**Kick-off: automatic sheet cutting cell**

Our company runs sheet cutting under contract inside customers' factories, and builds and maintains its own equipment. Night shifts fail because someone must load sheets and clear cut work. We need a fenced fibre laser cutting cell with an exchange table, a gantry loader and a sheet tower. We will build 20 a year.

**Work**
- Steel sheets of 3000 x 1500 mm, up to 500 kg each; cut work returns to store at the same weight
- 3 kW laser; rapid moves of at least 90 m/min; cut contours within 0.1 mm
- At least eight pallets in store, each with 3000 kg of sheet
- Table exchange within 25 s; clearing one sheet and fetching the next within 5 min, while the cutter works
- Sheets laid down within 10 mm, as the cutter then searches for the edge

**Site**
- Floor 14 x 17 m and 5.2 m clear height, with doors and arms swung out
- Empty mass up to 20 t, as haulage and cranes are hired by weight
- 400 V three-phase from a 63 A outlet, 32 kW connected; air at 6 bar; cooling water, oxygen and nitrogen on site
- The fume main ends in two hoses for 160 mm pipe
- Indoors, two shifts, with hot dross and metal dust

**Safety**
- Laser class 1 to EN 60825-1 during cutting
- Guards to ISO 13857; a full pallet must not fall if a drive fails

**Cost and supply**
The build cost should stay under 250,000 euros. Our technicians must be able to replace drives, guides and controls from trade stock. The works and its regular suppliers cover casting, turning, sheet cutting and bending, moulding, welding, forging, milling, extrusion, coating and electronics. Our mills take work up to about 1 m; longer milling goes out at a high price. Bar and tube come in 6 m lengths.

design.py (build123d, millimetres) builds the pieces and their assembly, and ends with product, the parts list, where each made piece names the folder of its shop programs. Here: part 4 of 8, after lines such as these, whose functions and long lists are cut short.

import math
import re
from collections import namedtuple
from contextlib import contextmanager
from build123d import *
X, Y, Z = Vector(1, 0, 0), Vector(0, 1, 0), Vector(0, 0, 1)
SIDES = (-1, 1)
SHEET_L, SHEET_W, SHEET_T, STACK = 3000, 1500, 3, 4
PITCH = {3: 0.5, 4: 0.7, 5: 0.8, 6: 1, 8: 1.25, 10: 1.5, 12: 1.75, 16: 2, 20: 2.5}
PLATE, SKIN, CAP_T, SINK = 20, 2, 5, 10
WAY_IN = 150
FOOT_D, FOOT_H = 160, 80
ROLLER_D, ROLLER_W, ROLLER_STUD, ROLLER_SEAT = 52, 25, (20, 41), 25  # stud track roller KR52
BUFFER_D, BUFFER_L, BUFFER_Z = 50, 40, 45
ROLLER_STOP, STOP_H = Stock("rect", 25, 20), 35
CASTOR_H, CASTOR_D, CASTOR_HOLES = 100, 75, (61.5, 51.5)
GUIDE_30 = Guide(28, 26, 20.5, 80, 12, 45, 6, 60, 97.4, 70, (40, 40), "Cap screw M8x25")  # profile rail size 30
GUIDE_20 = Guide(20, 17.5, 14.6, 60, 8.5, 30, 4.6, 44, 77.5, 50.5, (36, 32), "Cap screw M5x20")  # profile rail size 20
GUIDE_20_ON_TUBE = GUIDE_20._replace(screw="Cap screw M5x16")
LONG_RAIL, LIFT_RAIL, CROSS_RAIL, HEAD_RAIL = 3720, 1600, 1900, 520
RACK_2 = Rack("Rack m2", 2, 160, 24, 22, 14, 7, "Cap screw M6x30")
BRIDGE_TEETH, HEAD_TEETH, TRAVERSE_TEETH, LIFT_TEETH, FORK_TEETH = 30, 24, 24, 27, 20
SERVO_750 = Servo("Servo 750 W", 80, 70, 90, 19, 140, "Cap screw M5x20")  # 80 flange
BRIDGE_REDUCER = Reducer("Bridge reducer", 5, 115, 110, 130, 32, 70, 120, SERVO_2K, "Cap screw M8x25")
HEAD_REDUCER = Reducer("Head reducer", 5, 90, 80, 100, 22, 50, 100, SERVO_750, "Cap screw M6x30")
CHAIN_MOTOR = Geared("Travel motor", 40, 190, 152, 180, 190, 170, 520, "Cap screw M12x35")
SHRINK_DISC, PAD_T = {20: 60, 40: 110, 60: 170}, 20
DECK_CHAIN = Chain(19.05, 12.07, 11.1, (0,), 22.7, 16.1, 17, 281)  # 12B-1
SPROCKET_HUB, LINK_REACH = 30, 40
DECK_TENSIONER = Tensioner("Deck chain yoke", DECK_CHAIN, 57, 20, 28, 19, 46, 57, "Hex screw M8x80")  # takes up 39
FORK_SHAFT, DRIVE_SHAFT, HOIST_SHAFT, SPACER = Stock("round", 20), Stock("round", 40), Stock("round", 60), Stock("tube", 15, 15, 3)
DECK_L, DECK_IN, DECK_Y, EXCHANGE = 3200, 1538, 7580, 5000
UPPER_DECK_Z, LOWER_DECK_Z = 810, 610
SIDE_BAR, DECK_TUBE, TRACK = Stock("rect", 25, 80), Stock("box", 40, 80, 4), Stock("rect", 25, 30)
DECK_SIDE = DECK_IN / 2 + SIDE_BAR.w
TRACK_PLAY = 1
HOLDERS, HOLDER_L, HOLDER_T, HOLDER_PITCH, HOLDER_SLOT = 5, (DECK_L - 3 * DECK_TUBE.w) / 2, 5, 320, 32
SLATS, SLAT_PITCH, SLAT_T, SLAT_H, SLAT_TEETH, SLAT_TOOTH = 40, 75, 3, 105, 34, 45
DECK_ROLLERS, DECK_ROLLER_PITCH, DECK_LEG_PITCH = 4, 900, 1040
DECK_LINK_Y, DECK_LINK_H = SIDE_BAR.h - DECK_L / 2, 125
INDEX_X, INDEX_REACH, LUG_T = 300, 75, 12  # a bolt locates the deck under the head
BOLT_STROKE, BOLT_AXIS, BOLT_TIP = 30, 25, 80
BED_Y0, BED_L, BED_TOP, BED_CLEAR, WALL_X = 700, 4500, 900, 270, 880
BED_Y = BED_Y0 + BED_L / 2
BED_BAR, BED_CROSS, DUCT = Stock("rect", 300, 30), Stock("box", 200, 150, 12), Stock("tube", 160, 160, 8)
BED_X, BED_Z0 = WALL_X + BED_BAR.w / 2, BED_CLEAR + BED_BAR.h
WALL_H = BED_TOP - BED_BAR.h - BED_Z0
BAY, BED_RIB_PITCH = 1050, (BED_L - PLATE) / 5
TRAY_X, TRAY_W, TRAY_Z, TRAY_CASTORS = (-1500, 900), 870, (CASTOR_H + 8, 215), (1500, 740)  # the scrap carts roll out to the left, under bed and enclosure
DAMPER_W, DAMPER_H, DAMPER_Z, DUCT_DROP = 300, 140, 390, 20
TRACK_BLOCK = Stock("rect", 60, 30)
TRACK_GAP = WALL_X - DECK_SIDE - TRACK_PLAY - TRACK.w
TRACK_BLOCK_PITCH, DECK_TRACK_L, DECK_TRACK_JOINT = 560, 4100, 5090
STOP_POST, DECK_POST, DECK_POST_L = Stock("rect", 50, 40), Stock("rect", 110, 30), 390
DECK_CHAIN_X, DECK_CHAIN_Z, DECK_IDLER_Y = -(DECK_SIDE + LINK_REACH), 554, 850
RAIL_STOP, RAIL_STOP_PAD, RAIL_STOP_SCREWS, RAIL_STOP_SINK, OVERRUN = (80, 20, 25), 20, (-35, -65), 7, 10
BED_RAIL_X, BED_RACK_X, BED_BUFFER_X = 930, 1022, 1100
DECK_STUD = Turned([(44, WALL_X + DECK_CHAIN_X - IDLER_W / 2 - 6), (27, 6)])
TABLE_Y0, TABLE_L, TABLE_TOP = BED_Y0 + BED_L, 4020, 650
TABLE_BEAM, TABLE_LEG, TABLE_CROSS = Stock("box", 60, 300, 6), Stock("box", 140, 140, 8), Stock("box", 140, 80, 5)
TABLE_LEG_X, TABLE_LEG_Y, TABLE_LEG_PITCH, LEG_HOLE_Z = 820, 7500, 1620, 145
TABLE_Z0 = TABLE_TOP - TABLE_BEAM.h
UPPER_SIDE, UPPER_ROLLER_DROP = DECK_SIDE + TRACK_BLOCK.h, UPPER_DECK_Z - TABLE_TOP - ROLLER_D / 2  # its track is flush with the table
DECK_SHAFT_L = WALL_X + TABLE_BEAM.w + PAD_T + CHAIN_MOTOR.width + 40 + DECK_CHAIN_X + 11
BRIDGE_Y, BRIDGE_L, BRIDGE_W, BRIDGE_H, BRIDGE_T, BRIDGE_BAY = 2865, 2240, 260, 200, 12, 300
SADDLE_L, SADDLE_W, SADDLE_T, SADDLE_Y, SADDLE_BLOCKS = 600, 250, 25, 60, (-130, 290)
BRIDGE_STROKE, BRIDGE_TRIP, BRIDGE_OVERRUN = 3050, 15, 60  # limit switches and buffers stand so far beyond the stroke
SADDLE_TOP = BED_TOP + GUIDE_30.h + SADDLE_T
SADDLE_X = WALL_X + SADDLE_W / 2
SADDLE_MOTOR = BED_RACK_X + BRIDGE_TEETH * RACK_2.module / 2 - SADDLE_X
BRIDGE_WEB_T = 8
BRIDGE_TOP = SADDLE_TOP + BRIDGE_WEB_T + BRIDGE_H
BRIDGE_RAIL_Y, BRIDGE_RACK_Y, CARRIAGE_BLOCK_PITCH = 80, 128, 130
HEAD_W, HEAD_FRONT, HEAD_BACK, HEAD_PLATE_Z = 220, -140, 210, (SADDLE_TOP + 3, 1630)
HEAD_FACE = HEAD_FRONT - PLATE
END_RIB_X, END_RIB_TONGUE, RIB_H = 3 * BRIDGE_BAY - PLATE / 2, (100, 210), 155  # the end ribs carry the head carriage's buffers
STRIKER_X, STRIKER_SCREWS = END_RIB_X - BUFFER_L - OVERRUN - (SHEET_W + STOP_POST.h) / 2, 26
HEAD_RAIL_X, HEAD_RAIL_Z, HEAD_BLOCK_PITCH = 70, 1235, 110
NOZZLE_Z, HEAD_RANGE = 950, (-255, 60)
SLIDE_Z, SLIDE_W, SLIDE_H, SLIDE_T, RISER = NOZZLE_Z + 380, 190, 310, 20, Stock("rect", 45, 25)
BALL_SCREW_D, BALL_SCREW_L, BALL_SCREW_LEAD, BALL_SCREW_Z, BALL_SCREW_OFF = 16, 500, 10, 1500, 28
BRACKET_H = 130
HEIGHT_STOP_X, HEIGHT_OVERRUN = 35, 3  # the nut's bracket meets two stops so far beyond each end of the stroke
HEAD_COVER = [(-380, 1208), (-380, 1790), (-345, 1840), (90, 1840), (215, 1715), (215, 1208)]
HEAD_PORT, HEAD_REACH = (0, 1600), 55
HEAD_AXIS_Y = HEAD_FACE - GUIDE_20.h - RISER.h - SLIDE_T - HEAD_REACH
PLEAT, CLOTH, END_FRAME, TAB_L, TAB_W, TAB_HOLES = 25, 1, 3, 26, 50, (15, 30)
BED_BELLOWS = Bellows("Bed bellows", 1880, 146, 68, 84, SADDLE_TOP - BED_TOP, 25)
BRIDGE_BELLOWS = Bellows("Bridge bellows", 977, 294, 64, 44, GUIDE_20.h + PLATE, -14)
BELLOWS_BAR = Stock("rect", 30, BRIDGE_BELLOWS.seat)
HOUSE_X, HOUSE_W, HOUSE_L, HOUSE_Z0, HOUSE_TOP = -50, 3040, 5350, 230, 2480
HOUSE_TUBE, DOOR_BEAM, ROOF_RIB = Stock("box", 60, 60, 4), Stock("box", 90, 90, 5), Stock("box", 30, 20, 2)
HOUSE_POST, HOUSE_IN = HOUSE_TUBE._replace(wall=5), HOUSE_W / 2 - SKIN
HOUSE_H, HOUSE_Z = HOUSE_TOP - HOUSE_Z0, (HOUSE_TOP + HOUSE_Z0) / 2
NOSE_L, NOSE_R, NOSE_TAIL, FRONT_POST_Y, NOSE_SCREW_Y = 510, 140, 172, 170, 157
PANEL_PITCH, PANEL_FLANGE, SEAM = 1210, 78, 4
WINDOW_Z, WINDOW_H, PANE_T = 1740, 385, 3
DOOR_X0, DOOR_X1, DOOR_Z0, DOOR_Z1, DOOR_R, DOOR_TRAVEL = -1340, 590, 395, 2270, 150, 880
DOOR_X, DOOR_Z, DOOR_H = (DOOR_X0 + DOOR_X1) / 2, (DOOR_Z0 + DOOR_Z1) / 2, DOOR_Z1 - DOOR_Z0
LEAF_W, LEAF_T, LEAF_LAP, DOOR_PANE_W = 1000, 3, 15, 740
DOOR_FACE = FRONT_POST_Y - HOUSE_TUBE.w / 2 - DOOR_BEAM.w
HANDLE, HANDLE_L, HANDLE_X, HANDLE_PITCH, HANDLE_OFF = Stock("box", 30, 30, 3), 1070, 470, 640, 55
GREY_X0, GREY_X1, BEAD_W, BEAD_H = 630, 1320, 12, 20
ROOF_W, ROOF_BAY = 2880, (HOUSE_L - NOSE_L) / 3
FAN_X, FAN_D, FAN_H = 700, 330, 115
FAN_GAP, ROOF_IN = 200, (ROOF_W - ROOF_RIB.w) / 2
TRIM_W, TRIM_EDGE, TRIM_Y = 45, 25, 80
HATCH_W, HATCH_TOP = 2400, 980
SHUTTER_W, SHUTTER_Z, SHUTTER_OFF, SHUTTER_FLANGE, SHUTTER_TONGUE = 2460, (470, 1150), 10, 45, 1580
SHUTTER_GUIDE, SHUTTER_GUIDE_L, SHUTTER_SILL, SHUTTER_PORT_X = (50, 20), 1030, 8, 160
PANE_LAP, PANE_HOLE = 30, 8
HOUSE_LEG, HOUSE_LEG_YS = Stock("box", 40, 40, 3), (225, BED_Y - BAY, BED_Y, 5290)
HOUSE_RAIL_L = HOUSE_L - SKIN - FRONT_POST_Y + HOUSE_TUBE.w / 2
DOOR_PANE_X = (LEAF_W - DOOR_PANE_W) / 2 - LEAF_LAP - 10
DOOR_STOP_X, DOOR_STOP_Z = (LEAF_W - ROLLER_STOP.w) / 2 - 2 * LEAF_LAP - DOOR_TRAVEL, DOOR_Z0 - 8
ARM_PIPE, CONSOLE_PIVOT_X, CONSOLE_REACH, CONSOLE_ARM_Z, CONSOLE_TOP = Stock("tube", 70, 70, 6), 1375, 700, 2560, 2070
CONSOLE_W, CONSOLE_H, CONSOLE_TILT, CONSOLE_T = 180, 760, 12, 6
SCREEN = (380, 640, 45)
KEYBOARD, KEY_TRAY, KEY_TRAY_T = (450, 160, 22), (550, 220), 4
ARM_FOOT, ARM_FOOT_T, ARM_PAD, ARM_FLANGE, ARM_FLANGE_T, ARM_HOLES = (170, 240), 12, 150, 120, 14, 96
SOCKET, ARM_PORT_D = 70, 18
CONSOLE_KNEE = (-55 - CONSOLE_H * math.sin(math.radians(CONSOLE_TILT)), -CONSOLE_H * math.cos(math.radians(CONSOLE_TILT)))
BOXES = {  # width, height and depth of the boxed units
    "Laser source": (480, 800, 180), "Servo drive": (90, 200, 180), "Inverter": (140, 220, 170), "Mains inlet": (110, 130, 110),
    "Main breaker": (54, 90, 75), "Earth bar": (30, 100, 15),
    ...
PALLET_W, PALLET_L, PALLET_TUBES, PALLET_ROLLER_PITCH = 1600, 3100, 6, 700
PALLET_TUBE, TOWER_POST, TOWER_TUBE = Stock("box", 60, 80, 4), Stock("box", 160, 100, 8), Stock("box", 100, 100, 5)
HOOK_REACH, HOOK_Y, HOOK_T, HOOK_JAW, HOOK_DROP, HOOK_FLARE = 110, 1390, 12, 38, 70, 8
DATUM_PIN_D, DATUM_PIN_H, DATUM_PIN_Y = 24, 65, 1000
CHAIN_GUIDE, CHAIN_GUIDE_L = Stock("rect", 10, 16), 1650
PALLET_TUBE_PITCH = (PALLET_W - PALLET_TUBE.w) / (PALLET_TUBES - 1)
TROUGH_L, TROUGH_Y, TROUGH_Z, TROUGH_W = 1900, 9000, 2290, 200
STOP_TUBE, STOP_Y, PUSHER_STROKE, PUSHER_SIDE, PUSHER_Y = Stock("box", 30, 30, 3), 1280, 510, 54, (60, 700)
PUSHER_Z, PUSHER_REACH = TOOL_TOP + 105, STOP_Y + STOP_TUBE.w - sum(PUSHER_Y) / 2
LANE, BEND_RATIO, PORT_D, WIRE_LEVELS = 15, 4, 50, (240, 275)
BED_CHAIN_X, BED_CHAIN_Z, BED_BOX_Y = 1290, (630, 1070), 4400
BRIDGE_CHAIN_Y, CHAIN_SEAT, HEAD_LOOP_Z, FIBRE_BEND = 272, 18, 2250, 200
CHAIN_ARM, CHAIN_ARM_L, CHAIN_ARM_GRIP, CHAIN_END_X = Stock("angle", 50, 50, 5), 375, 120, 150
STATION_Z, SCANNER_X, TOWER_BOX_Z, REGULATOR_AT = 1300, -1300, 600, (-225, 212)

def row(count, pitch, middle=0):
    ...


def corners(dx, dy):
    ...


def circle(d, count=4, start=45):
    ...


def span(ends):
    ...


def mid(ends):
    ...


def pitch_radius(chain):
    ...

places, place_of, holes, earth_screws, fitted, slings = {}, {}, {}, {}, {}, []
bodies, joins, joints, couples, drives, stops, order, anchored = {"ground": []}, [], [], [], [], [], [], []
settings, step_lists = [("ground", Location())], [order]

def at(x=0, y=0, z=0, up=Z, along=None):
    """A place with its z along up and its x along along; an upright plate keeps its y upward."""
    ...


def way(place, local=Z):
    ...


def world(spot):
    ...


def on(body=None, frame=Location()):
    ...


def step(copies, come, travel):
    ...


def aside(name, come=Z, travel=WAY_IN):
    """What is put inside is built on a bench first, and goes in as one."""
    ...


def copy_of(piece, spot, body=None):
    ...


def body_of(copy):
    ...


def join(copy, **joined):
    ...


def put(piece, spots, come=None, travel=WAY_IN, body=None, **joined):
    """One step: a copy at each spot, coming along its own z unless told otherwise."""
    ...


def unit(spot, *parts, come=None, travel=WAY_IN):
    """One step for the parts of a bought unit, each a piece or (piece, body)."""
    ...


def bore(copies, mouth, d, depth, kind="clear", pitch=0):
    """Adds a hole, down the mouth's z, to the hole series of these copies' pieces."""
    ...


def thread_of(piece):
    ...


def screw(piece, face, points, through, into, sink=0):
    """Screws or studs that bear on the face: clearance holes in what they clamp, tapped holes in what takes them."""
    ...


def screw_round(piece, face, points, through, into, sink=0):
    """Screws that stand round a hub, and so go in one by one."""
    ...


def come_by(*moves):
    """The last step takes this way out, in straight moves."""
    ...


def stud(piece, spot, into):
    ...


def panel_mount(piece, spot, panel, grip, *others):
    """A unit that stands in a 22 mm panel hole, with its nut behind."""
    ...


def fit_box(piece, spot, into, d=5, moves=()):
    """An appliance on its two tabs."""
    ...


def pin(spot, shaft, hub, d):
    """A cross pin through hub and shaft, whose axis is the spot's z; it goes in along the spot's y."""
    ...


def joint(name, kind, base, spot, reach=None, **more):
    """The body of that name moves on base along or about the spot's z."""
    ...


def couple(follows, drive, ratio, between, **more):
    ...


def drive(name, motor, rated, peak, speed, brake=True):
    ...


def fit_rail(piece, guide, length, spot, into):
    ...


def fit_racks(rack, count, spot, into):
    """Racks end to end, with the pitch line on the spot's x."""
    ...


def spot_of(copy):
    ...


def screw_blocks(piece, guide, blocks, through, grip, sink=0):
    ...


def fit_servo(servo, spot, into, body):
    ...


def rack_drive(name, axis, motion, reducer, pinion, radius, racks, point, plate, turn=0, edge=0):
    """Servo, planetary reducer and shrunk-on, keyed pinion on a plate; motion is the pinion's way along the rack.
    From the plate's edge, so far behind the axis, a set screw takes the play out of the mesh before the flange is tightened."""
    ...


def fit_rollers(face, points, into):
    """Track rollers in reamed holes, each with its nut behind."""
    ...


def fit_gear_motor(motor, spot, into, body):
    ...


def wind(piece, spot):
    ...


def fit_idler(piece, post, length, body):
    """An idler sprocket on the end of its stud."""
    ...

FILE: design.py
def fit_tensioner(tensioner, link, end):
    """The yoke on a chain's end, with its two tension screws and their lock nuts."""
    d, pitch, _ = thread_of(tensioner.screw)
    reach, points = tensioner.link_l / 2 + tensioner.gap, [(v, 0) for v in row(2, 2 * tensioner.screws_at)]
    face = spot_of(link) * at(end * reach, up=end * X, along=Y)
    yoke = put(tensioner.yoke, spot_of(link) * Pos(end * (reach + tensioner.yoke_l / 2), 0), come=way(face), travel=20)
    put(f"Nut M{d}", [face * at(*point, up=-Z, along=Y) for point in points], travel=15)
    screw(tensioner.screw, face * Pos(0, 0, tensioner.yoke_l), points, yoke, link)
    for point in points:
        bore(link, face * Pos(*point), d, tensioner.gap + tensioner.tapped, "tap", pitch)


def fit_bolt(name, spot, into, drawn=0):
    """A solenoid bolt that shoots along the spot's x, drawn back so far."""
    parts = [copy_of("Pallet lock", spot), copy_of("Pallet bolt", spot * Pos(-drawn, 0), name)]
    step(parts, way(world(spot)), WAY_IN)
    screw("Cap screw M5x16", spot * Pos(0, 0, 8), corners(34, 84), parts[0], into)
    joint(name, "slide", settings[-1][0], spot * at(z=BOLT_AXIS, up=X), (drawn - BOLT_STROKE, drawn))
    drive(name, parts, 30, 30, 300, brake=False)
    fitted[name] = parts[0]


def fit_bellows(cover, spot, seats):
    """A way cover, screwed down on a seat at each end; the seats are on two bodies."""
    copy = put(cover.piece, spot)
    for s, seat in zip(SIDES, seats):
        points = [(s * (cover.length / 2 + TAB_HOLES[0]), y) for y in row(2, TAB_HOLES[1], cover.tab_y)]
        with on(body_of(seat)):
            screw("Cap screw M5x16", spot * Pos(0, 0, cover.seat + END_FRAME), points, copy, seat)
    slings.append([copy, *map(body_of, seats)])


def end_buffer(x, y, z, toward, base):
    """A buffer on a welded post, with its face at y."""
    back = y - toward * BUFFER_L
    post = put("Buffer post", at(x, back - toward * STOP_POST.h / 2, z + (BUFFER_Z + BUFFER_D / 2) / 2, toward * Y, Z), come=Z, weld=base)
    return at(x, back, z + BUFFER_Z, toward * Y), post


def fit_rail_stop(spot, into, come=None):
    """An end stop with the face of its pad at the spot; it gives the places of its screws."""
    seat, points = spot * Pos(0, 0, RAIL_STOP[2] - RAIL_STOP_SINK), [(x, 0) for x in RAIL_STOP_SCREWS]
    screw("Cap screw M6x30", seat, points, put("Rail stop", spot, come=come), into, RAIL_STOP_SINK)
    return [spot * Pos(*point) for point in points]


def fit_castor(x, y, into, trail=-X):
    fork, wheel = unit(at(x, y, CASTOR_H, -Z, trail), "Castor fork", "Castor wheel")
    screw("Button screw M8x12", at(x, y, CASTOR_H - 3, -Z), corners(*CASTOR_HOLES), fork, into)
    return wheel


def upright(x, y, z0, z1):
    """The place of a post whose section has its w along x."""
    return at(x, y, mid((z0, z1)), Y, Z)

def lay_tracks(s, end, walls):
    """The lower deck's track on its blocks, and the upper deck's on the wall itself; end is -1 in the bed and 1 on the table."""
    y, level = DECK_TRACK_JOINT + end * DECK_TRACK_L / 2, LOWER_DECK_Z - ROLLER_D / 2 - TRACK.h / 2
    blocks = [put("Track block", at(s * (WALL_X - TRACK_GAP / 2), v, level), come=-s * X, weld=walls[-(v > BED_Y)])
              for v in row(8, TRACK_BLOCK_PITCH, y + TRACK_BLOCK.w)]
    put("Deck track", at(s * (WALL_X - TRACK_GAP - TRACK.w / 2), y, level, along=Y), come=-s * X, weld=blocks)
    put("Deck track", at(s * (WALL_X - TRACK.h / 2), y, TABLE_TOP - TRACK.w / 2, X, Y), come=-s * X, weld=walls)
    return blocks


def build_bed():
    tops, buffers, walls, outers, ends, feet, seats = {}, [], {}, {}, [], [], {}
    wall_z, halves, cross_ys = BED_Z0 + WALL_H / 2, row(2, BED_L / 2, BED_Y), row(5, BAY, BED_Y)
    middle, reach, outside = BRIDGE_Y + SADDLE_Y, (BRIDGE_STROKE + SADDLE_L) / 2, WALL_X + BED_BAR.w
    deck_front, cross_top = DECK_Y - EXCHANGE - DECK_L / 2, BED_Z0 + BED_CROSS.h
    with aside("bed"):
        for s, hand in zip(SIDES, ("left", "right")):
            with aside(f"{hand} bed wall", s * X):
                sole = put("Bed sole", at(s * BED_X, BED_Y, BED_CLEAR + BED_BAR.h / 2, along=Y))
                walls[s] = [put("Bed inner wall", at(s * WALL_X, y, wall_z, s * X), come=Z, weld=sole) for y in halves]
                ribs = [put("Bed rib", at(s * BED_X, y - PLATE / 2, wall_z, Y), come=Z, weld=[sole, walls[s][y > BED_Y]])
                        for y in row(6, BED_RIB_PITCH, BED_Y)]
                outers[s] = [put("Bed outer wall", at(s * (outside - PLATE), y, wall_z, s * X), weld=sole) for y in halves]
                tops[s] = put("Bed top", at(s * BED_X, BED_Y, BED_TOP - BED_BAR.h / 2, along=s * Y), weld=walls[s] + outers[s])
                put("Fume spigot", at(s * BED_X, TABLE_Y0 + 125, wall_z - DUCT_DROP, along=Y), come=Y, weld=ribs[-1])
                for y in cross_ys:
                    leg = put("Table leg", upright(s * BED_X, y, FOOT_H + PLATE, BED_CLEAR), come=-Z, weld=sole)
                    feet.append((at(s * BED_X, y, FOOT_H, -Z), put("Table leg plate", at(s * BED_X, y, FOOT_H), come=-Z, weld=leg)))
                blocks = lay_tracks(s, -1, walls[s])
                for k in (2, 5) * (s < 0):  # the chain's upper run rides on these
                    spot = at(DECK_CHAIN_X, spot_of(blocks[k]).position.Y, LOWER_DECK_Z + (CHAIN_GUIDE.h - ROLLER_D) / 2, along=Y)
                    put("Chain guide", spot, weld=blocks[k - 1:k + 2])
                buffers += [end_buffer(s * BED_BUFFER_X, middle - t * (reach + BRIDGE_OVERRUN), BED_TOP, t, tops[s]) for t in SIDES]
                seat_ys = row(2, SADDLE_L + 2 * BED_BELLOWS.length + STOP_POST.h, middle)
                seats[s] = put("Buffer post", [at(s * BED_RAIL_X, y, mid((BED_TOP, SADDLE_TOP)), t * Y, Z) for t, y in zip(SIDES, seat_ys)], come=Z, weld=tops[s])
                ends.append(ribs[0])
            if s < 0:
                crosses = put("Bed cross member", [at(0, y, BED_Z0 + BED_CROSS.h / 2) for y in cross_ys], come=X)
            for k, cross in enumerate(crosses):
                join(cross, weld=walls[s][k // 3:1 + (k > 1)])
        front = put("Bed end plate", at(0, BED_Y0, wall_z, -Y), weld=ends)
        stop_y, stand_y = deck_front - BUFFER_L, deck_front - INDEX_REACH - BOLT_AXIS
        spots = [upright(x, y - DECK_POST.h / 2, cross_top, cross_top + DECK_POST_L) for x, y in ((0, stop_y), (INDEX_X, stand_y))]
        post, stand = put("Deck stop post", spots, come=Z, weld=crosses[0])
        idler_stud = put("Deck idler stud", at(-WALL_X, DECK_IDLER_Y, DECK_CHAIN_Z, X), travel=20, weld=walls[-1][0])
        bore(idler_stud, at(DECK_CHAIN_X, DECK_IDLER_Y, DECK_CHAIN_Z, X), 16, WALL_X + DECK_CHAIN_X, "tap", PITCH[16])  # tapped right through
        trough_z = BED_CHAIN_Z[0] - CHAIN_SEAT
        trough = put("Chain trough", at(outside, BED_Y - TROUGH_L / 2, trough_z, along=-Y), come=X)
        screw("Button screw M6x12", at(outside + SKIN, BED_Y - TROUGH_L / 2, trough_z + 45, X), [(v, 0) for v in row(3, 800)], trough, outers[1][0])
        earth_screws["bed"] = stud("Button screw M6x12", at(outside, BED_BOX_Y + 300, BED_Z0 + 200, X), outers[1][1])
        # two buffers stop the decks either way: both at this post, or one here and one at the table's end
        for name, z, count in (("lower deck bolt", LOWER_DECK_Z, 2), ("upper deck bolt", UPPER_DECK_Z, 1)):
            buffers += [(at(x, stop_y, z, Y), post) for x in row(count, DECK_POST.w / 2)]
            fit_bolt(name, at(INDEX_X, stand_y, z - LUG_T - BOLT_TIP + BOLT_STROKE, Y, Z), stand, BOLT_STROKE)
        bore(front, at(INDEX_X + DECK_POST.w, BED_Y0, wall_z, Y), PORT_D, PLATE)
        for spot, into in buffers:
            stud("Buffer", spot, into)
        anchored.extend(stud("Levelling foot", spot, plate) for spot, plate in feet)
        for s in SIDES:
            fit_box("Field box" if s > 0 else "Supply panel", at(s * outside, BED_BOX_Y, wall_z, s * X), outers[s][1])
            for half, wall, outer in zip(halves, walls[s], outers[s]):
                for y in row(2, BAY, half):
                    fit_box("Damper", at(s * WALL_X, y, DAMPER_Z, -s * X), wall, 6)
                    come_by(-s * WAY_IN * X, BED_TOP * Z)
                    bore(outer, at(s * outside, y, DAMPER_Z, s * X), 10, PLATE)  # its lead leaves away from the sparks
    for s in SIDES:
        fit_rail("Long rail", GUIDE_30, LONG_RAIL, at(s * BED_RAIL_X, BED_Y, BED_TOP, along=Y), tops[s])
        fit_box("Limit switch", at(BED_BUFFER_X + 45, middle + s * (reach + BRIDGE_TRIP + BOXES["Limit switch"][1] / 2), BED_TOP), tops[1])
    return {s: fit_racks(RACK_2, 4, at(s * BED_RACK_X, BED_Y, BED_TOP, along=-s * Y), tops[s]) for s in SIDES}, seats


def build_scrap_carts():
    for k, y in enumerate(row(4, BAY, BED_Y), 1):
        name = f"scrap cart {k}"
        with on(name, Pos(mid(TRAY_X), y)), aside(name, -X, span(TRAY_X) + WAY_IN):
            tray = put("Scrap tray", at())
            for s in SIDES:
                put("Scrap tray end", at(s * span(TRAY_X) / 2, 0, mid(TRAY_Z), s * X), weld=tray)
            plates = put("Castor plate", [at(u, v, CASTOR_H) for u, v in corners(*TRAY_CASTORS)], come=-Z, weld=tray)
            for point, plate in zip(corners(*TRAY_CASTORS), plates):
                fit_castor(*point, plate)
                for hole in corners(*CASTOR_HOLES):
                    bore(tray, Pos(*point) * at(*hole, TRAY_Z[0] + LEAF_T), 12, LEAF_T)
            joint(name, "slide", "ground", at(z=CASTOR_H, up=-X), (0, span(TRAY_X) + WAY_IN), loose=True)


def deck_frame():
    """The welded frame of either deck, with its index lug and its slats."""
    left = put("Deck side", at(SIDE_BAR.w / 2 - DECK_SIDE, along=Y))
    tubes = put("Deck cross tube", [at(0, v) for v in row(3, HOLDER_L + DECK_TUBE.w)], weld=left)
    sides = {-1: left, 1: put("Deck side", at(DECK_SIDE - SIDE_BAR.w / 2, along=Y), weld=tubes)}
    put("Index lug", at(INDEX_X, -DECK_L / 2 - INDEX_REACH, -LUG_T / 2), come=-Y, weld=tubes[0])
    for s in SIDES:
        holders = put("Slat holder", [at(x - s * HOLDER_T / 2, up=s * X) for x in row(HOLDERS, HOLDER_PITCH)], come=Z, weld=[tubes[1], tubes[1 + s]])
        put("Slat", [at(0, v - SLAT_T / 2, up=Y) for v in row(SLATS, SLAT_PITCH) if s * v > 0], come=Z, rests=holders)
    return sides


def build_upper_deck():
    with on("upper deck", Pos(0, DECK_Y - EXCHANGE, UPPER_DECK_Z)), aside("upper deck", Y, EXCHANGE + DECK_L + WAY_IN):
        sides, leg_ys, legs = deck_frame(), row(DECK_ROLLERS, DECK_LEG_PITCH), {}
        for s in SIDES:
            blocks = put("Track block", [at(s * mid((DECK_SIDE, UPPER_SIDE)), y, up=s * X) for y in leg_ys], weld=sides[s])
            legs[s] = [put("Deck leg", upright(s * (UPPER_SIDE + SIDE_BAR.w / 2), y, -UPPER_ROLLER_DROP, 0), come=s * X, weld=block) for y, block in zip(leg_ys, blocks)]
        for s in SIDES:
            for y, leg in zip(leg_ys, legs[s]):
                fit_rollers(at(s * (UPPER_SIDE + SIDE_BAR.w), y, -UPPER_ROLLER_DROP, s * X), [(0, 0)], leg)
        spot = at(DECK_CHAIN_X, DECK_LINK_Y, DECK_CHAIN_Z + pitch_radius(DECK_CHAIN) - UPPER_DECK_Z, X, Y)
        link = put("Upper deck link", spot, come=-X)
        screw("Cap screw M8x35", spot * at(PLATE, 115, up=X), [(v, 0) for v in row(2, 40)], link, legs[-1][0])
        joint("upper deck", "slide", "ground", at(up=Y), (0, EXCHANGE), lifts_off=True, after={"shutter": PUSHER_STROKE})
    return link


def build_lower_deck():
    with on("exchange", Pos(0, DECK_Y, LOWER_DECK_Z)), aside("lower deck", Y, DECK_L + 2 * WAY_IN):
        sides = deck_frame()
        for s in SIDES:
            fit_rollers(at(s * DECK_SIDE, up=s * X), [(v, 0) for v in row(DECK_ROLLERS, DECK_ROLLER_PITCH)], sides[s])
        pitch_line = DECK_CHAIN_Z - pitch_radius(DECK_CHAIN) - LOWER_DECK_Z
        link = put("Deck link", at(DECK_CHAIN_X, DECK_LINK_Y, pitch_line, -X, Y), come=-Z)
        screw("Cap screw M8x35", at(-DECK_SIDE, DECK_LINK_Y, up=-X), [(v, 0) for v in row(2, 30)], sides[-1], link)
        fit_tensioner(DECK_TENSIONER, link, -1)
        joint("exchange", "slide", "ground", at(up=-Y), (0, EXCHANGE), lifts_off=True, after={"shutter": PUSHER_STROKE})
    return link


def build_table():
    y, z, end_y = TABLE_Y0 + TABLE_L / 2, TABLE_TOP - TABLE_BEAM.h / 2, TABLE_Y0 + TABLE_L
    outside, drive_y = WALL_X + TABLE_BEAM.w, DECK_IDLER_Y + DECK_CHAIN.span * DECK_CHAIN.pitch
    face, hub = at(-outside, drive_y, DECK_CHAIN_Z, -X), at(DECK_CHAIN_X, drive_y, DECK_CHAIN_Z, -X)
    with aside("outer table", Y, 300):
        beams = {-1: put("Table beam", at(TABLE_BEAM.w / 2 - outside, y, z, along=Y))}
        leg_ys, leg_top = row(3, TABLE_LEG_PITCH, TABLE_LEG_Y), TABLE_Z0 - TABLE_CROSS.h
        crosses = put("Table cross tube", [at(0, v, TABLE_Z0 - TABLE_CROSS.h / 2) for v in leg_ys], come=-Z, weld=beams[-1])
        beams[1] = put("Table beam", at(outside - TABLE_BEAM.w / 2, y, z, along=Y), weld=crosses)
        pad = put("Flange pad", face, weld=beams[-1])
        ends = [put("Table end plate", at(s * (outside - TABLE_BEAM.w / 2), end_y, z, Y), weld=beams[s]) for s in SIDES]
        for s in SIDES:
            lay_tracks(s, 1, [beams[s]])
            for v, cross in zip(leg_ys, crosses):
                leg = put("Table leg", upright(s * TABLE_LEG_X, v, FOOT_H + PLATE, leg_top), come=-Z, weld=cross)
                bore(leg, at(s * (TABLE_LEG_X + TABLE_LEG.w / 2), v, LEG_HOLE_Z, s * X), PORT_D, TABLE_LEG.wall)
                plate = put("Table leg plate", at(s * TABLE_LEG_X, v, FOOT_H), come=-Z, weld=leg)
                anchored.append(stud("Levelling foot", at(s * TABLE_LEG_X, v, FOOT_H, -Z), plate))
        lock_y = HOUSE_L + SHUTTER_OFF + (BOXES["Door lock"][1] + TRACK_PLAY) / 2
        fitted["shutter lock"] = fit_box("Door lock", at(TABLE_BEAM.w / 2 - outside, lock_y, TABLE_TOP), beams[-1])
    idler = fit_idler("Chain idler", "Deck idler stud-1", sum(length for _, length in DECK_STUD.steps), "deck idler")
    links = [build_upper_deck(), build_lower_deck()]
    with aside("table end", Y, 100):  # it unscrews, so that the decks roll out
        end = put("Table end beam", at(0, end_y + PLATE + TABLE_BEAM.w / 2, z))
        for s in SIDES:
            put("Table cap", at(s * (outside - CAP_T), end_y + PLATE + TABLE_BEAM.w / 2, z, s * X), weld=end)
        seat = put("Table end plate", at(0, end_y + PLATE, z, -Y), weld=end)
        stud("Buffer", at(0, end_y, LOWER_DECK_Z, -Y), seat)
    for s, plate in zip(SIDES, ends):
        points = [(0, t * (LOWER_DECK_Z - z)) for t in SIDES]
        screw("Cap screw M10x30", spot_of(plate) * Pos(0, 0, PLATE + TABLE_BEAM.wall), points, end, plate, TABLE_BEAM.w - TABLE_BEAM.wall)
        for v in row(2, TABLE_L / 2, y):
            put("Table trim", at(s * outside, v, TABLE_Z0 + 35, s * X), glue=beams[s])
            come_by(5 * s * X, 300 * Y, WAY_IN * s * X)

    bore(beams[-1], face, DRIVE_SHAFT.w + 5, TABLE_BEAM.w)
    motor = fit_gear_motor(CHAIN_MOTOR, face * Pos(0, 0, PAD_T), pad, "deck sprocket")
    with on("deck sprocket"):
        wheel = put("Chain sprocket", hub, come=-Z, travel=250)
        shaft = put("Deck drive shaft", at(DECK_CHAIN_X + 11 - DECK_SHAFT_L / 2, drive_y, DECK_CHAIN_Z), come=-X, travel=DECK_SHAFT_L + 10)
        pin(hub * at(z=(DECK_CHAIN.width + SPROCKET_HUB) / 2, along=-X), shaft, wheel, DRIVE_SHAFT.w)
        join(motor[1], clamp=shaft)
    chain = wind("Deck chain", hub)
    joint("deck sprocket", "hinge", "ground", hub)
    turns = math.degrees(1 / pitch_radius(DECK_CHAIN))
    couple("deck sprocket", "exchange", turns, [wheel, links[1]], belt=chain)
    couple("upper deck", "exchange", 1, links, belt=chain)
    couple("deck idler", "deck sprocket", -1, [idler, wheel], belt=chain)
    drive("exchange", motor, 7700, 11500, 350)


def build_head(blocks, racks):
    """The carriage on the bridge, with the height slide and the cutting head."""
    seat, axis_y = BRIDGE_TOP + GUIDE_20.h, HEAD_FACE - BALL_SCREW_OFF
    with aside("head top"):  # two posts hang in the bridge's trough, where they meet its buffers
        top = put("Head top plate", at(z=seat, along=Y))
        for s in SIDES:
            post = put("Buffer post", at(s * STRIKER_X, 0, seat - (BUFFER_Z + BUFFER_D / 2) / 2, -s * X, -Z), come=-Z)
            screw("Cap screw M10x30", at(s * STRIKER_X, 0, seat + PLATE - SINK), [(0, y) for y in row(2, STRIKER_SCREWS)], top, post, SINK)
    screw_blocks("Cap screw M5x20", GUIDE_20, blocks, top, PLATE, 5)
    front = put("Head front plate", at(0, HEAD_FRONT, mid(HEAD_PLATE_Z), -Y, Z))
    screw("Cap screw M8x35", at(0, HEAD_FACE + 9, seat + PLATE / 2, -Y), [(x, 0) for x in row(4, 60)], front, top, 9)
    motor = rack_drive("head", "head carriage", X, HEAD_REDUCER, "Head pinion", HEAD_TEETH * RACK_2.module / 2, racks, (0, 0, seat), top, -90,
                       HEAD_BACK - BRIDGE_RACK_Y - HEAD_TEETH * RACK_2.module / 2)
    drive("head carriage", motor, 480, 1440, 1700)
    fit_box("Gas valve", at(0, -40, seat + PLATE), top)
    for s in SIDES:
        fit_rail("Head rail", GUIDE_20, HEAD_RAIL, at(s * HEAD_RAIL_X, HEAD_FACE, HEAD_RAIL_Z, -Y, Z), front)
    shoulder, nut_seat = at(0, axis_y, BALL_SCREW_Z), at(0, axis_y, SLIDE_Z + PLATE / 2)
    with aside("ball screw", -Y):
        bracket, ring = copy_of("Screw bracket", shoulder), copy_of("Screw bearing ring", shoulder * Pos(0, 0, 20), "height rotor")
        step([bracket, ring], Z, WAY_IN)
        spindle, nut = copy_of("Ball screw", shoulder, "height rotor"), copy_of("Ball nut", nut_seat, "head height")
        step([spindle, nut], -Z, WAY_IN)
        put("Lock nut", shoulder * Pos(0, 0, 40), body="height rotor")
        coupling = put("Coupling", shoulder, body="height rotor", clamp=spindle)
    screw("Cap screw M6x30", at(0, HEAD_FACE - 12, BALL_SCREW_Z + 55, -Y), corners(82, 70), bracket, front)
    motor = fit_servo(SERVO_750, shoulder * Pos(0, 0, BRACKET_H + 14) * Rot(0, 0, 90), bracket, "height rotor")
    join(coupling, clamp=motor[1])
    with on("head height"):
        runners = put("Block 20", [at(x, HEAD_FACE, SLIDE_Z + z, -Y, Z) for x, z in corners(2 * HEAD_RAIL_X, HEAD_BLOCK_PITCH)], come=-Z, travel=460)
        holder = put("Nut bracket", nut_seat * Pos(0, 0, -PLATE), come=-Z, travel=350)
        screw("Cap screw M5x20", nut_seat * Pos(0, 0, 10), circle(38), nut, holder)
        with on("head carriage"):
            for t, travel in zip(SIDES, HEAD_RANGE):
                for x in row(2, 2 * HEIGHT_STOP_X):
                    fit_rail_stop(at(x, HEAD_FACE, SLIDE_Z + travel + t * (PLATE / 2 + HEIGHT_OVERRUN), -Y, -t * Z), front)
        slide_y = HEAD_FACE - GUIDE_20.h - RISER.h
        risers = put("Slide riser", [at(s * HEAD_RAIL_X, slide_y + RISER.h / 2, SLIDE_Z, -Y, Z) for s in SIDES])
        slide = put("Head slide", at(0, slide_y, SLIDE_Z + 100 - SLIDE_H / 2, -Y, Z))
        for k, riser in enumerate(risers):
            screw_blocks("Cap screw M5x50", GUIDE_20, runners[2 * k:2 * k + 2], [slide, riser], RISER.h + SLIDE_T)
        screw("Cap screw M6x30", at(0, slide_y - SLIDE_T, SLIDE_Z, -Y), [(x, 0) for x in row(2, 62)], slide, holder)
        head = put("Cutting head", at(0, slide_y - SLIDE_T - HEAD_REACH, NOZZLE_Z), come=-Y)
        screw("Cap screw M6x30", at(0, slide_y - SLIDE_T - 10, NOZZLE_Z + 230, -Y), corners(112, 60), head, slide)
    joint("head height", "slide", "head carriage", nut_seat, HEAD_RANGE)
    couple("height rotor", "head height", -360 / BALL_SCREW_LEAD, [spindle, nut], unit=True)
    drive("head height", motor, 1350, 4000, 500)
    return top


def fit_chain_arm(spot):
    """The angle that takes an energy chain's moving end; it starts at the spot. Gives the copy, and its screws' face and places."""
    arm = put("Chain arm", spot * Pos(CHAIN_ARM_L / 2, 0), come=way(spot, Y))
    return arm, spot * at(CHAIN_ARM_GRIP / 2, CHAIN_ARM.wall, 30, Y), [(v, 0) for v in row(3, CHAIN_ARM_GRIP / 3)]


def cover_head(top):
    face = HEAD_W / 2 + SKIN
    with aside("head cover", Z, 650):
        wrap = put("Head cover", at())
        bore(wrap, at(0, HEAD_AXIS_Y, HEAD_COVER[2][1]), 70, SKIN)
        sides = [put("Head cover side", at(s * HEAD_W / 2 - SKIN * (s < 0), up=X), come=s * X, weld=wrap) for s in SIDES]
        arm, *screws = fit_chain_arm(at(face, 70, HEAD_PORT[1] - CHAIN_SEAT, -Z, Y))
        bolt_through("Cap screw M6x30", *screws, [arm, sides[1]], CHAIN_ARM.wall + SKIN)
    for s, side in zip(SIDES, sides):
        for y, z, plate in ((HEAD_BACK - 25, BRIDGE_TOP + GUIDE_20.h + PLATE / 2, top), (HEAD_FRONT - PLATE / 2, SLIDE_Z + 35, "Head front plate-1")):
            screw("Button screw M6x12", at(s * face, y, z, s * X), [(0, 0)], side, plate)


def build_bridge(bed_racks, bed_seats):
    with on("bridge", Pos(0, BRIDGE_Y)):
        saddles = {}
        for s, hand in zip(SIDES, ("left", "right")):
            blocks = []
            for t, y in zip(SIDES, SADDLE_BLOCKS):
                blocks.append(put("Block 30", at(s * BED_RAIL_X, y, BED_TOP, along=Y)))
                come_by(t * (LONG_RAIL / 2 - GUIDE_30.length) * Y, WAY_IN * Z)
            saddles[s] = put(f"Saddle {hand}", at(s * SADDLE_X, SADDLE_Y, SADDLE_TOP - SADDLE_T, along=Y))
            screw_blocks("Cap screw M8x25", GUIDE_30, blocks, saddles[s], SADDLE_T, SINK)
            motor = rack_drive(f"{hand} bridge", "bridge", Y, BRIDGE_REDUCER, "Bridge pinion", BRIDGE_TEETH * RACK_2.module / 2,
                               bed_racks[s], (s * BED_RACK_X, SADDLE_BLOCKS[1], BED_TOP), saddles[s], 90 + s * 90, SADDLE_W / 2 - SADDLE_MOTOR)
        joint("bridge", "slide", "ground", at(z=SADDLE_TOP, up=Y), (-BRIDGE_STROKE / 2, BRIDGE_STROKE / 2))
        drive("bridge", motor, 3080, 9200, 1700, brake=False)  # both servos together
        floor = SADDLE_TOP + BRIDGE_WEB_T
        with aside("bridge beam", Z, 400):
            web = put("Bridge web", at(z=SADDLE_TOP))
            ribs = put("Bridge rib", [at(x - BRIDGE_WEB_T / 2, 0, floor, X) for x in row(5, BRIDGE_BAY)], come=Z, weld=web)
            end_ribs = put("Bridge end rib", [at(s * (END_RIB_X + PLATE), 0, floor, -s * X) for s in SIDES], come=Z, weld=web)
            walls = [put("Bridge wall", at(0, s * BRIDGE_W / 2, floor, along=-s * X), come=s * Y, weld=[web, *ribs, *end_ribs]) for s in SIDES]
            for s, rib in zip(SIDES, end_ribs):
                stud("Buffer", at(s * END_RIB_X, 0, floor + END_RIB_TONGUE[1] - BUFFER_D / 2, -s * X), rib)
            for s, wall in zip(SIDES, walls):
                fit_rail("Cross rail", GUIDE_20, CROSS_RAIL, at(0, s * BRIDGE_RAIL_Y, BRIDGE_TOP), wall)
            racks = fit_racks(RACK_2, 2, at(0, BRIDGE_RACK_Y, BRIDGE_TOP), walls[1])
            with on("head carriage"):
                top = build_head(put("Block 20", [at(x, y, BRIDGE_TOP) for x, y in corners(CARRIAGE_BLOCK_PITCH, 2 * BRIDGE_RAIL_Y)], come=X, travel=1100), racks)
            for s in SIDES:
                fit_box("Limit switch", at(s * ((SHEET_W + HEAD_W) / 2 + 20), 14 - BRIDGE_W / 2, BRIDGE_TOP, along=s * Y), walls[0])
        for s in SIDES:
            screw("Cap screw M10x30", at(s * SADDLE_X, 0, floor), corners(130, 60), web, saddles[s])
            spot = at(s * (BRIDGE_L - BELLOWS_BAR.w) / 2, 0, BRIDGE_TOP + BELLOWS_BAR.h / 2, along=Y)
            bar = put("Bellows bar", spot)
            for t, wall in zip(SIDES, walls):
                screw("Cap screw M6x30", spot * Pos(0, 0, PLATE - BELLOWS_BAR.h / 2), [(t * BRIDGE_RAIL_Y, 0)], bar, wall, BELLOWS_BAR.h - PLATE)
            spot = at(s * ((BRIDGE_L - BRIDGE_BELLOWS.length) / 2 - BELLOWS_BAR.w), BRIDGE_BELLOWS.tab_y, BRIDGE_TOP, along=-X)
            fit_bellows(BRIDGE_BELLOWS, spot, [bar, top][::s])
        joint("head carriage", "slide", "bridge", at(z=BRIDGE_TOP, up=X), (-SHEET_W / 2, SHEET_W / 2))
        chain_z = BED_CHAIN_Z[1] - CHAIN_SEAT
        trough = put("Chain trough", at(0, BRIDGE_W / 2, chain_z), come=Y)
        screw("Button screw M6x12", at(0, BRIDGE_W / 2 + SKIN, chain_z + 45, Y), [(v, 0) for v in row(3, 800)], trough, walls[1])
        arm, *screws = fit_chain_arm(at(BRIDGE_L / 2 - CHAIN_ARM_GRIP, -BRIDGE_W / 2, chain_z, -Z))
        screw("Cap screw M6x30", *screws, arm, walls[0])
        with on("head carriage"):
            cover_head(top)
    for s in SIDES:
        for t, seat in zip(SIDES, bed_seats[s]):
            spot = at(s * (BED_RAIL_X + BED_BELLOWS.tab_y), BRIDGE_Y + SADDLE_Y + t * (SADDLE_L + BED_BELLOWS.length) / 2, BED_TOP, along=s * Y)
            fit_bellows(BED_BELLOWS, spot, [saddles[s], seat][::s * t])


def build_door(beams):
    rail_zs = row(2, DOOR_H + 90, DOOR_Z)
    fixed_x, sliding_x, leaf_y = DOOR_X + LEAF_LAP - LEAF_W / 2, DOOR_X - LEAF_LAP + LEAF_W / 2, DOOR_FACE - GUIDE_20.h - LEAF_T
    stop_xs = (sliding_x + (LEAF_W + ROLLER_STOP.w) / 2, fixed_x + DOOR_STOP_X)
    ends = put("Roller stop", [at(x, DOOR_FACE - STOP_H / 2, DOOR_STOP_Z, along=Y) for x in stop_xs], come=-Y, weld=beams[0])
    leaf = put("Fixed leaf", at(fixed_x, DOOR_FACE, DOOR_Z, -Y))
    pane, opening = put("Door pane", at(fixed_x + DOOR_PANE_X, DOOR_FACE, WINDOW_Z, Y), glue=leaf), (DOOR_PANE_W - 40, WINDOW_H - 40)
    bolt_pane(pane, leaf, at(fixed_x + DOOR_PANE_X, DOOR_FACE - LEAF_T, WINDOW_Z, -Y), opening, LEAF_T + PANE_T)
    for s, z, beam in zip(SIDES, rail_zs, beams):
        screw("Button screw M5x8", at(fixed_x, DOOR_FACE - LEAF_T, DOOR_Z + s * (DOOR_H / 2 + 9), -Y), [(x, 0) for x in row(3, 380)], leaf, beam)
        fit_rail("Cross rail", GUIDE_20_ON_TUBE, CROSS_RAIL, at(sliding_x - DOOR_TRAVEL / 2, DOOR_FACE, z, -Y), beam)
    fitted["door lock"] = fit_box("Door lock", at(sliding_x + (LEAF_W + BOXES["Door lock"][1]) / 2, DOOR_FACE, DOOR_Z1, -Y, Z), beams[1])
    with on("door"):
        blocks = put("Block 20", [at(x, DOOR_FACE, z, -Y) for x in row(2, 800, sliding_x) for z in rail_zs], come=X, travel=955)
        with aside("sliding leaf", -Y):
            leaf = put("Sliding leaf", at(sliding_x, leaf_y, DOOR_Z, Y, Z))
            pane = put("Door pane", at(sliding_x - DOOR_PANE_X, leaf_y + LEAF_T, WINDOW_Z, Y), glue=leaf)
            bolt_pane(pane, leaf, at(sliding_x - DOOR_PANE_X, leaf_y, WINDOW_Z, -Y), opening, LEAF_T + PANE_T)
        screw_blocks("Button screw M5x8", GUIDE_20, blocks, leaf, LEAF_T)
        with aside("handle", -Y):
            handle = put("Door handle", at(HANDLE_X, leaf_y - HANDLE_OFF - HANDLE.h / 2, DOOR_Z, -Y, Z))
            posts = put("Handle post", [at(HANDLE_X, leaf_y - HANDLE_OFF / 2, z, along=Y) for z in row(2, HANDLE_PITCH, DOOR_Z)], come=Y, weld=handle)
        for z, post in zip(row(2, HANDLE_PITCH, DOOR_Z), posts):
            screw("Button screw M6x12", at(HANDLE_X, leaf_y + LEAF_T, z, Y), [(0, 0)], leaf, post)
    joint("door", "slide", "ground", at(sliding_x, DOOR_FACE, DOOR_Z, -X), (0, DOOR_TRAVEL))
    stops.extend({"joint": "door", "at": travel, "between": [leaf, end]} for travel, end in zip((0, DOOR_TRAVEL), ends))


def build_roof(crosses):
    deck, rib_z, fans = HOUSE_TOP - SKIN, HOUSE_TOP + ROOF_RIB.h / 2, []
    for k, y in enumerate(row(3, ROOF_BAY, mid((NOSE_L, HOUSE_L)))):
        rib_ys = [y + s * v for s in SIDES for v in (ROOF_BAY / 4, (ROOF_BAY - ROOF_RIB.w) / 2 - 10)]
        sheet = put("Roof sheet", at(0, y, deck), weld=crosses[k:k + 2])
        for s in SIDES:
            side = put("Fan sheet", at(s * ROOF_W / 3, y, deck, along=s * X), weld=crosses[k:k + 2])
            put("Roof spine", [at(s * FAN_X, v, rib_z, along=Y) for v in row(2, ROOF_BAY / 2 + FAN_GAP, y)], weld=side)
            put("Roof rib outer", [at(s * mid((FAN_X + ROOF_RIB.w / 2, ROOF_IN)), v, rib_z) for v in rib_ys], weld=side)
            put("Fan rib outer", at(s * mid((FAN_X + FAN_GAP, ROOF_IN)), y, rib_z), weld=side)
            put("Roof edge rib", at(s * ROOF_W / 2, y, rib_z, along=Y), weld=side)  # it laps the side panels' flanges
            fans.append((at(s * FAN_X, y, HOUSE_TOP), side))
        put("Roof rib inner", [at(0, v, rib_z) for v in rib_ys], weld=sheet)
        put("Fan rib inner", at(0, y, rib_z), weld=sheet)
    return fans


def bolt_through(piece, face, points, through, grip):
    """Screws with nuts behind thin sheet."""
    d, _, length = thread_of(piece)
    screw(piece, face, points, through, [])
    put(f"Nut M{d}", [face * at(x, y, -grip, -Z) for x, y in points], travel=length - grip + 8)


def bolt_pane(pane, sheet, face, opening, grip):
    """A window on its bed of elastic sealant is screwed through holes that leave it room to grow"""
    points = [(x, y) for x in row(3, opening[0] / 2 - PANE_LAP) for y in row(2, opening[1] + PANE_LAP)]
    for point in points:
        bore(pane, face * Pos(*point), PANE_HOLE, grip)
    bolt_through("Button screw M6x12", face, points, sheet, grip)

def build_enclosure():
    side_x, half = HOUSE_IN - HOUSE_TUBE.w / 2, HOUSE_TUBE.w / 2
    low, high, rear = HOUSE_Z0 + SKIN + half, HOUSE_TOP - SKIN - half, HOUSE_L - SKIN - half
    panel_ys, rail_y = row(4, PANEL_PITCH, mid((NOSE_L, HOUSE_L))), HOUSE_L - SKIN - HOUSE_RAIL_L / 2
    bottoms, tops, posts, cheeks, plates = {}, {}, {}, {}, []
    with on(frame=Pos(HOUSE_X, 0)), aside("enclosure"):
        for s in SIDES:
            with aside(f"enclosure side {s + 2}", s * X):
                bottoms[s] = put("House rail", at(s * side_x, rail_y, low, -Z, Y), come=Z)
                post_ys = [FRONT_POST_Y, *[y - PANEL_PITCH / 2 for y in panel_ys], rear]
                posts[s] = put("House post", [upright(s * side_x, y, low, high) for y in post_ys], come=Z, weld=bottoms[s])
                tops[s] = put("House rail", at(s * side_x, rail_y, high, along=Y), weld=posts[s])
            if s < 0:
                crosses = put("House cross tube", [at(0, min(NOSE_L + k * ROOF_BAY, rear), high) for k in range(4)], come=X)
                brow, chin = put("House front tube", at(0, FRONT_POST_Y, high), come=X), put("House front tube", at(0, FRONT_POST_Y, low, -Z, -X), come=X)
                lintel = put("House cross tube", at(0, rear, HATCH_TOP + half), come=X)
            join(tops[s], weld=[brow, *crosses])
            join(bottoms[s], weld=chin)
            join(posts[s][-1], weld=lintel)
        beams = [put("Door beam", at(0, DOOR_FACE + DOOR_BEAM.w / 2, z, t * Z, t * X), come=-Y, weld=[posts[s][0] for s in SIDES])
                 for t, z in zip(SIDES, row(2, DOOR_H + 50, DOOR_Z))]
        legs = [(s * (side_x - half - HOUSE_LEG.w / 2), y, bottoms[s]) for s in SIDES for y in HOUSE_LEG_YS]
        for x, y, tube in legs + [(0, FRONT_POST_Y + half + HOUSE_LEG.w / 2, chin)]:
            leg = put("House leg", upright(x, y, CASTOR_H + 8, low + half), come=-Z, weld=tube)
            plates.append((x, y, put("Castor plate", at(x, y, CASTOR_H), come=-Z, weld=leg)))
        put("Arm pad", at(side_x - half - ARM_PAD / 2, FRONT_POST_Y + half + ARM_PAD / 2, HOUSE_TOP - SKIN - PLATE), weld=[brow, tops[1]])
        for s in SIDES:
            cheeks[s] = put("Nose cheek", at(s * HOUSE_IN - SKIN * (s < 0), 0, HOUSE_Z, X), come=s * X, weld=posts[s][:2])
            put("Nose roof right" if s > 0 else "Nose roof left", at(s * HOUSE_IN / 2, mid((NOSE_TAIL, NOSE_L)), HOUSE_TOP - SKIN), weld=[brow, crosses[0]])
            put("Rear side panel", at(0, HOUSE_L - SKIN * (s < 0), 0, -s * Y), come=Y, weld=[posts[s][-1], lintel, crosses[-1]])
        back = put("Rear middle panel", at(0, HOUSE_L - SKIN, HATCH_TOP, Y), weld=[lintel, crosses[-1]])
        port = at(SHUTTER_PORT_X, HOUSE_L, high, Y)
        bore([back, crosses[-1]], port, ARM_PORT_D, SKIN + HOUSE_TUBE.w)
        put("Cable bush", port, press=crosses[-1])
        fitted["shutter valve"] = fit_box("Valve block", at(half - side_x, post_ys[-2], STATION_Z, X), posts[-1][-2])
        for spot, sheet in build_roof(crosses):
            fan = put("Roof fan", spot)
            bolt_through("Button screw M6x12", spot * Pos(0, 0, 3), circle(FAN_D + 28), [fan, sheet], 3 + SKIN)
        anchored.extend(fit_castor(*plate) for plate in plates)
        earth_screws["enclosure"] = stud("Button screw M4x10", at(side_x - half, BED_BOX_Y + 400, low, -X), bottoms[1])
        build_door(beams)
        skins = {"Front skin left": (-HOUSE_IN, DOOR_X), "Front skin middle": (DOOR_X, GREY_X0), "Front skin right": (GREY_X1, HOUSE_IN),
                 "Service cover": (GREY_X0, GREY_X1)}
        beads = [("left", GREY_X0 + (SEAM - BEAD_W) / 2), ("right", GREY_X1 - (SEAM + BEAD_W) / 2)]  # each laps its seam, so that no light gets out
        for piece, ends in skins.items():
            with aside(piece.lower(), -Y, 250):
                skin = put(piece, at())
                for hand, x in beads * (piece == "Service cover"):
                    put(f"Cover bead {hand}", at(x, 0, HOUSE_Z, X), come=-Y, travel=250, weld=skin)
            wide = ends[1] < HOUSE_IN  # the narrow skin is held at the top by the console's foot
            xs = row(3, span(ends) / 2 - 180, mid(ends)) if wide else row(2, 70, GREY_X1 + 70)
            for z, up, tube in [(HOUSE_Z0, -Z, chin)] + [(HOUSE_TOP, Z, brow)] * wide:
                screw("Button screw M4x10", at(0, NOSE_SCREW_Y, z, up), [(x, 0) for x in xs], skin, tube)
        for s in SIDES:
            face = s * HOUSE_W / 2
            put("Trim bow", at(face - PANE_T * (s < 0), 0, HOUSE_Z, X), come=s * X, glue=cheeks[s])
            for y, piece in zip(panel_ys, ["Side panel"] * 2 + ["Window panel"] * 2):
                panel = put(piece, at(face, y, along=s * Y), come=s * X)
                for z, up, tube in ((HOUSE_TOP, Z, tops[s]), (HOUSE_Z0, -Z, bottoms[s])):
                    screw("Button screw M4x10", at(s * side_x, y, z, up), [(0, v) for v in row(3, 450)], panel, tube)
                put("Trim strip", [at(face, y, z, s * X) for z in row(2, HOUSE_H - 2 * TRIM_EDGE - TRIM_W, HOUSE_Z)], glue=panel)
                if piece == "Window panel":
                    pane = put("Side pane", at(face, y, WINDOW_Z, s * X), glue=panel)
                    bolt_pane(pane, panel, at(face + s * PANE_T, y, WINDOW_Z, s * X), (PANEL_PITCH - 80, WINDOW_H - 2 * PANE_LAP), SKIN + PANE_T)
    come_by(80 * X, 1950 * Z)  # lowered by crane beside the chain trough, then rolled home


def build_shutter():
    """The lifting door of the deck hatch; the beam is enabled only while its guard lock holds it down."""
    with on(frame=Pos(HOUSE_X, HOUSE_L)):
        for k, s in enumerate(SIDES, 1):
            spot = at(s * SHUTTER_W / 2, 0, TABLE_TOP + SHUTTER_GUIDE_L / 2, Y, s * Z)
            through = [put("Shutter guide", spot, travel=40), f"Rear side panel-{k}"]
            bolt_through("Cap screw M6x30", spot * Pos(0, 0, SHUTTER_GUIDE[1]), [(u, 13) for u in row(3, 450)], through, SHUTTER_GUIDE[1] + SKIN)
        blade = put("Shutter", at(0, SHUTTER_OFF), travel=SHUTTER_GUIDE_L + 20, body="shutter")
        spot = at(0, 0, SHUTTER_Z[1] + SKIN + PUSHER_REACH, Y, -Z)
        cylinder = unit(spot, "Pusher barrel", ("Pusher rod", "shutter"))
        screw("Button screw M5x8", spot * at(z=-SKIN, up=-Z), corners(span(PUSHER_Y) - 40, 30), "Rear middle panel-1", cylinder[0])
        with on("shutter"):
            screw("Button screw M8x12", at(0, PUSHER_SIDE / 2, SHUTTER_Z[1], -Z), [(0, 0)], blade, cylinder[1])
        fitted["shutter cylinder"] = cylinder[0]
        joint("shutter", "slide", "ground", at(0, SHUTTER_OFF, SHUTTER_Z[1]), (0, PUSHER_STROKE))
        drive("shutter", cylinder, 420, 420, 300, brake=False)  # pulling at 4 bar


def build_console():
    pivot = at(CONSOLE_PIVOT_X, NOSE_SCREW_Y, HOUSE_TOP + ARM_FOOT_T)
    foot = put("Arm foot", pivot * Pos(-15, 60, -ARM_FOOT_T))
    screw("Cap screw M10x30", pivot * Pos(-35, 120), corners(80, 70), [foot, "Nose roof right-1"], "Arm pad-1")
    put("Cable bush", pivot, press=foot)
    base, swivel = unit(pivot, "Arm base", ("Arm swivel", "console"))
    screw_round("Cap screw M8x25", pivot * Pos(0, 0, ARM_FLANGE_T), corners(ARM_HOLES, ARM_HOLES), base, foot)
    bore([foot, "Front skin right-1", "House front tube-1"], pivot, ARM_PORT_D, HOUSE_TUBE.h + SKIN + ARM_FOOT_T)
    joint("console", "hinge", "ground", pivot, (-75, 5), holds_by=[base, swivel])
    with on("console", Pos(CONSOLE_PIVOT_X + CONSOLE_REACH, pivot.position.Y, CONSOLE_TOP)):
        rise = CONSOLE_ARM_Z - CONSOLE_TOP
        arm = put("Console arm", at(-CONSOLE_REACH / 2, 0, rise), come=X)
        elbow = put("Arm elbow", at(z=rise), come=X)
        with aside("console", -Z):
            plate = put("Console plate", at())
            drop = put("Console drop", upright(0, 0, 0, rise - SOCKET), come=Z, weld=plate)
            tray = put("Keyboard tray", at(0, CONSOLE_KNEE[0] - KEY_TRAY[1] / 2 - 15, CONSOLE_KNEE[1]), come=-Y, weld=plate)
            bore(plate, at(), 40, CONSOLE_T)
            face = Pos(0, *CONSOLE_KNEE) * Rot(90 - CONSOLE_TILT, 0, 0)
            middle = face * Pos(0, CONSOLE_H - SCREEN[1] / 2 - 10)
            panel_mount("Stop button", face * Pos(0, 70), plate, CONSOLE_T)
            bore(plate, middle * Pos(0, 150, 1), 30, CONSOLE_T + 2)
            screen = put("Screen", middle)
            screw("Button screw M4x10", middle * at(z=-CONSOLE_T, up=-Z), corners(100, 100), plate, screen)  # VESA 100
            keyboard = put("Keyboard", spot_of(tray) * Pos(0, 0, KEY_TRAY_T), come=-Y)
            screw("Button screw M4x10", spot_of(tray) * at(up=-Z), corners(300, 100), tray, keyboard)
        sockets = [(SOCKET + 25 - CONSOLE_REACH, rise, swivel, arm), (-SOCKET - 25, rise, elbow, arm), (0, rise - SOCKET - 25, elbow, drop)]
        for x, z, socket, pipe in sockets:
            for s in SIDES:
                screw("Button screw M6x12", at(x, s * 41, z, s * Y), [(0, 0)], socket, pipe)


def build_pallet(name, x, z, come, travel, body=None, stack=0):
    with on(body, Pos(x, 0, z)), aside(name, come, travel):
        end_y, tube_xs = (PALLET_L - SIDE_BAR.w) / 2, row(PALLET_TUBES, PALLET_TUBE_PITCH)
        ends = [put("Pallet end", at(0, -end_y))]
        tubes = put("Pallet tube", [at(u, along=Y) for u in tube_xs], weld=ends[0])
        ends.append(put("Pallet end", at(0, end_y, along=-X), weld=tubes))
        hooks = put("Pallet hook", [at(-PALLET_W / 2, s * HOOK_Y + HOOK_T / 2, up=-Y) for s in SIDES], come=-X, weld=tubes[0])
        put("Datum pin", [at(-(SHEET_W + DATUM_PIN_D + 10) / 2, s * DATUM_PIN_Y, PALLET_TUBE.h / 2) for s in SIDES], weld=tubes[0])
        rollers = [fit_rollers(at(0, s * PALLET_L / 2, up=s * Y), [(u, 0) for u in row(3, PALLET_ROLLER_PITCH)], end) for s, end in zip(SIDES, ends)]
        under = tubes
        for k in range(stack):
            under = put("Sheet", at(z=PALLET_TUBE.h / 2 + k * SHEET_T, along=Y), rests=under)
    return rollers, hooks


def rest(rollers, tracks):
    for side, track in zip(rollers, tracks):
        for roller in side:
            join(roller, rests=track)


def roller_stop(x, y, z, toward, track):
    """The block that a roller meets when its axis is at x."""
    return put("Roller stop", at(x - toward * (ROLLER_D + ROLLER_STOP.h) / 2, y, z + STOP_H / 2, X, Z), come=Z, travel=40, weld=track)
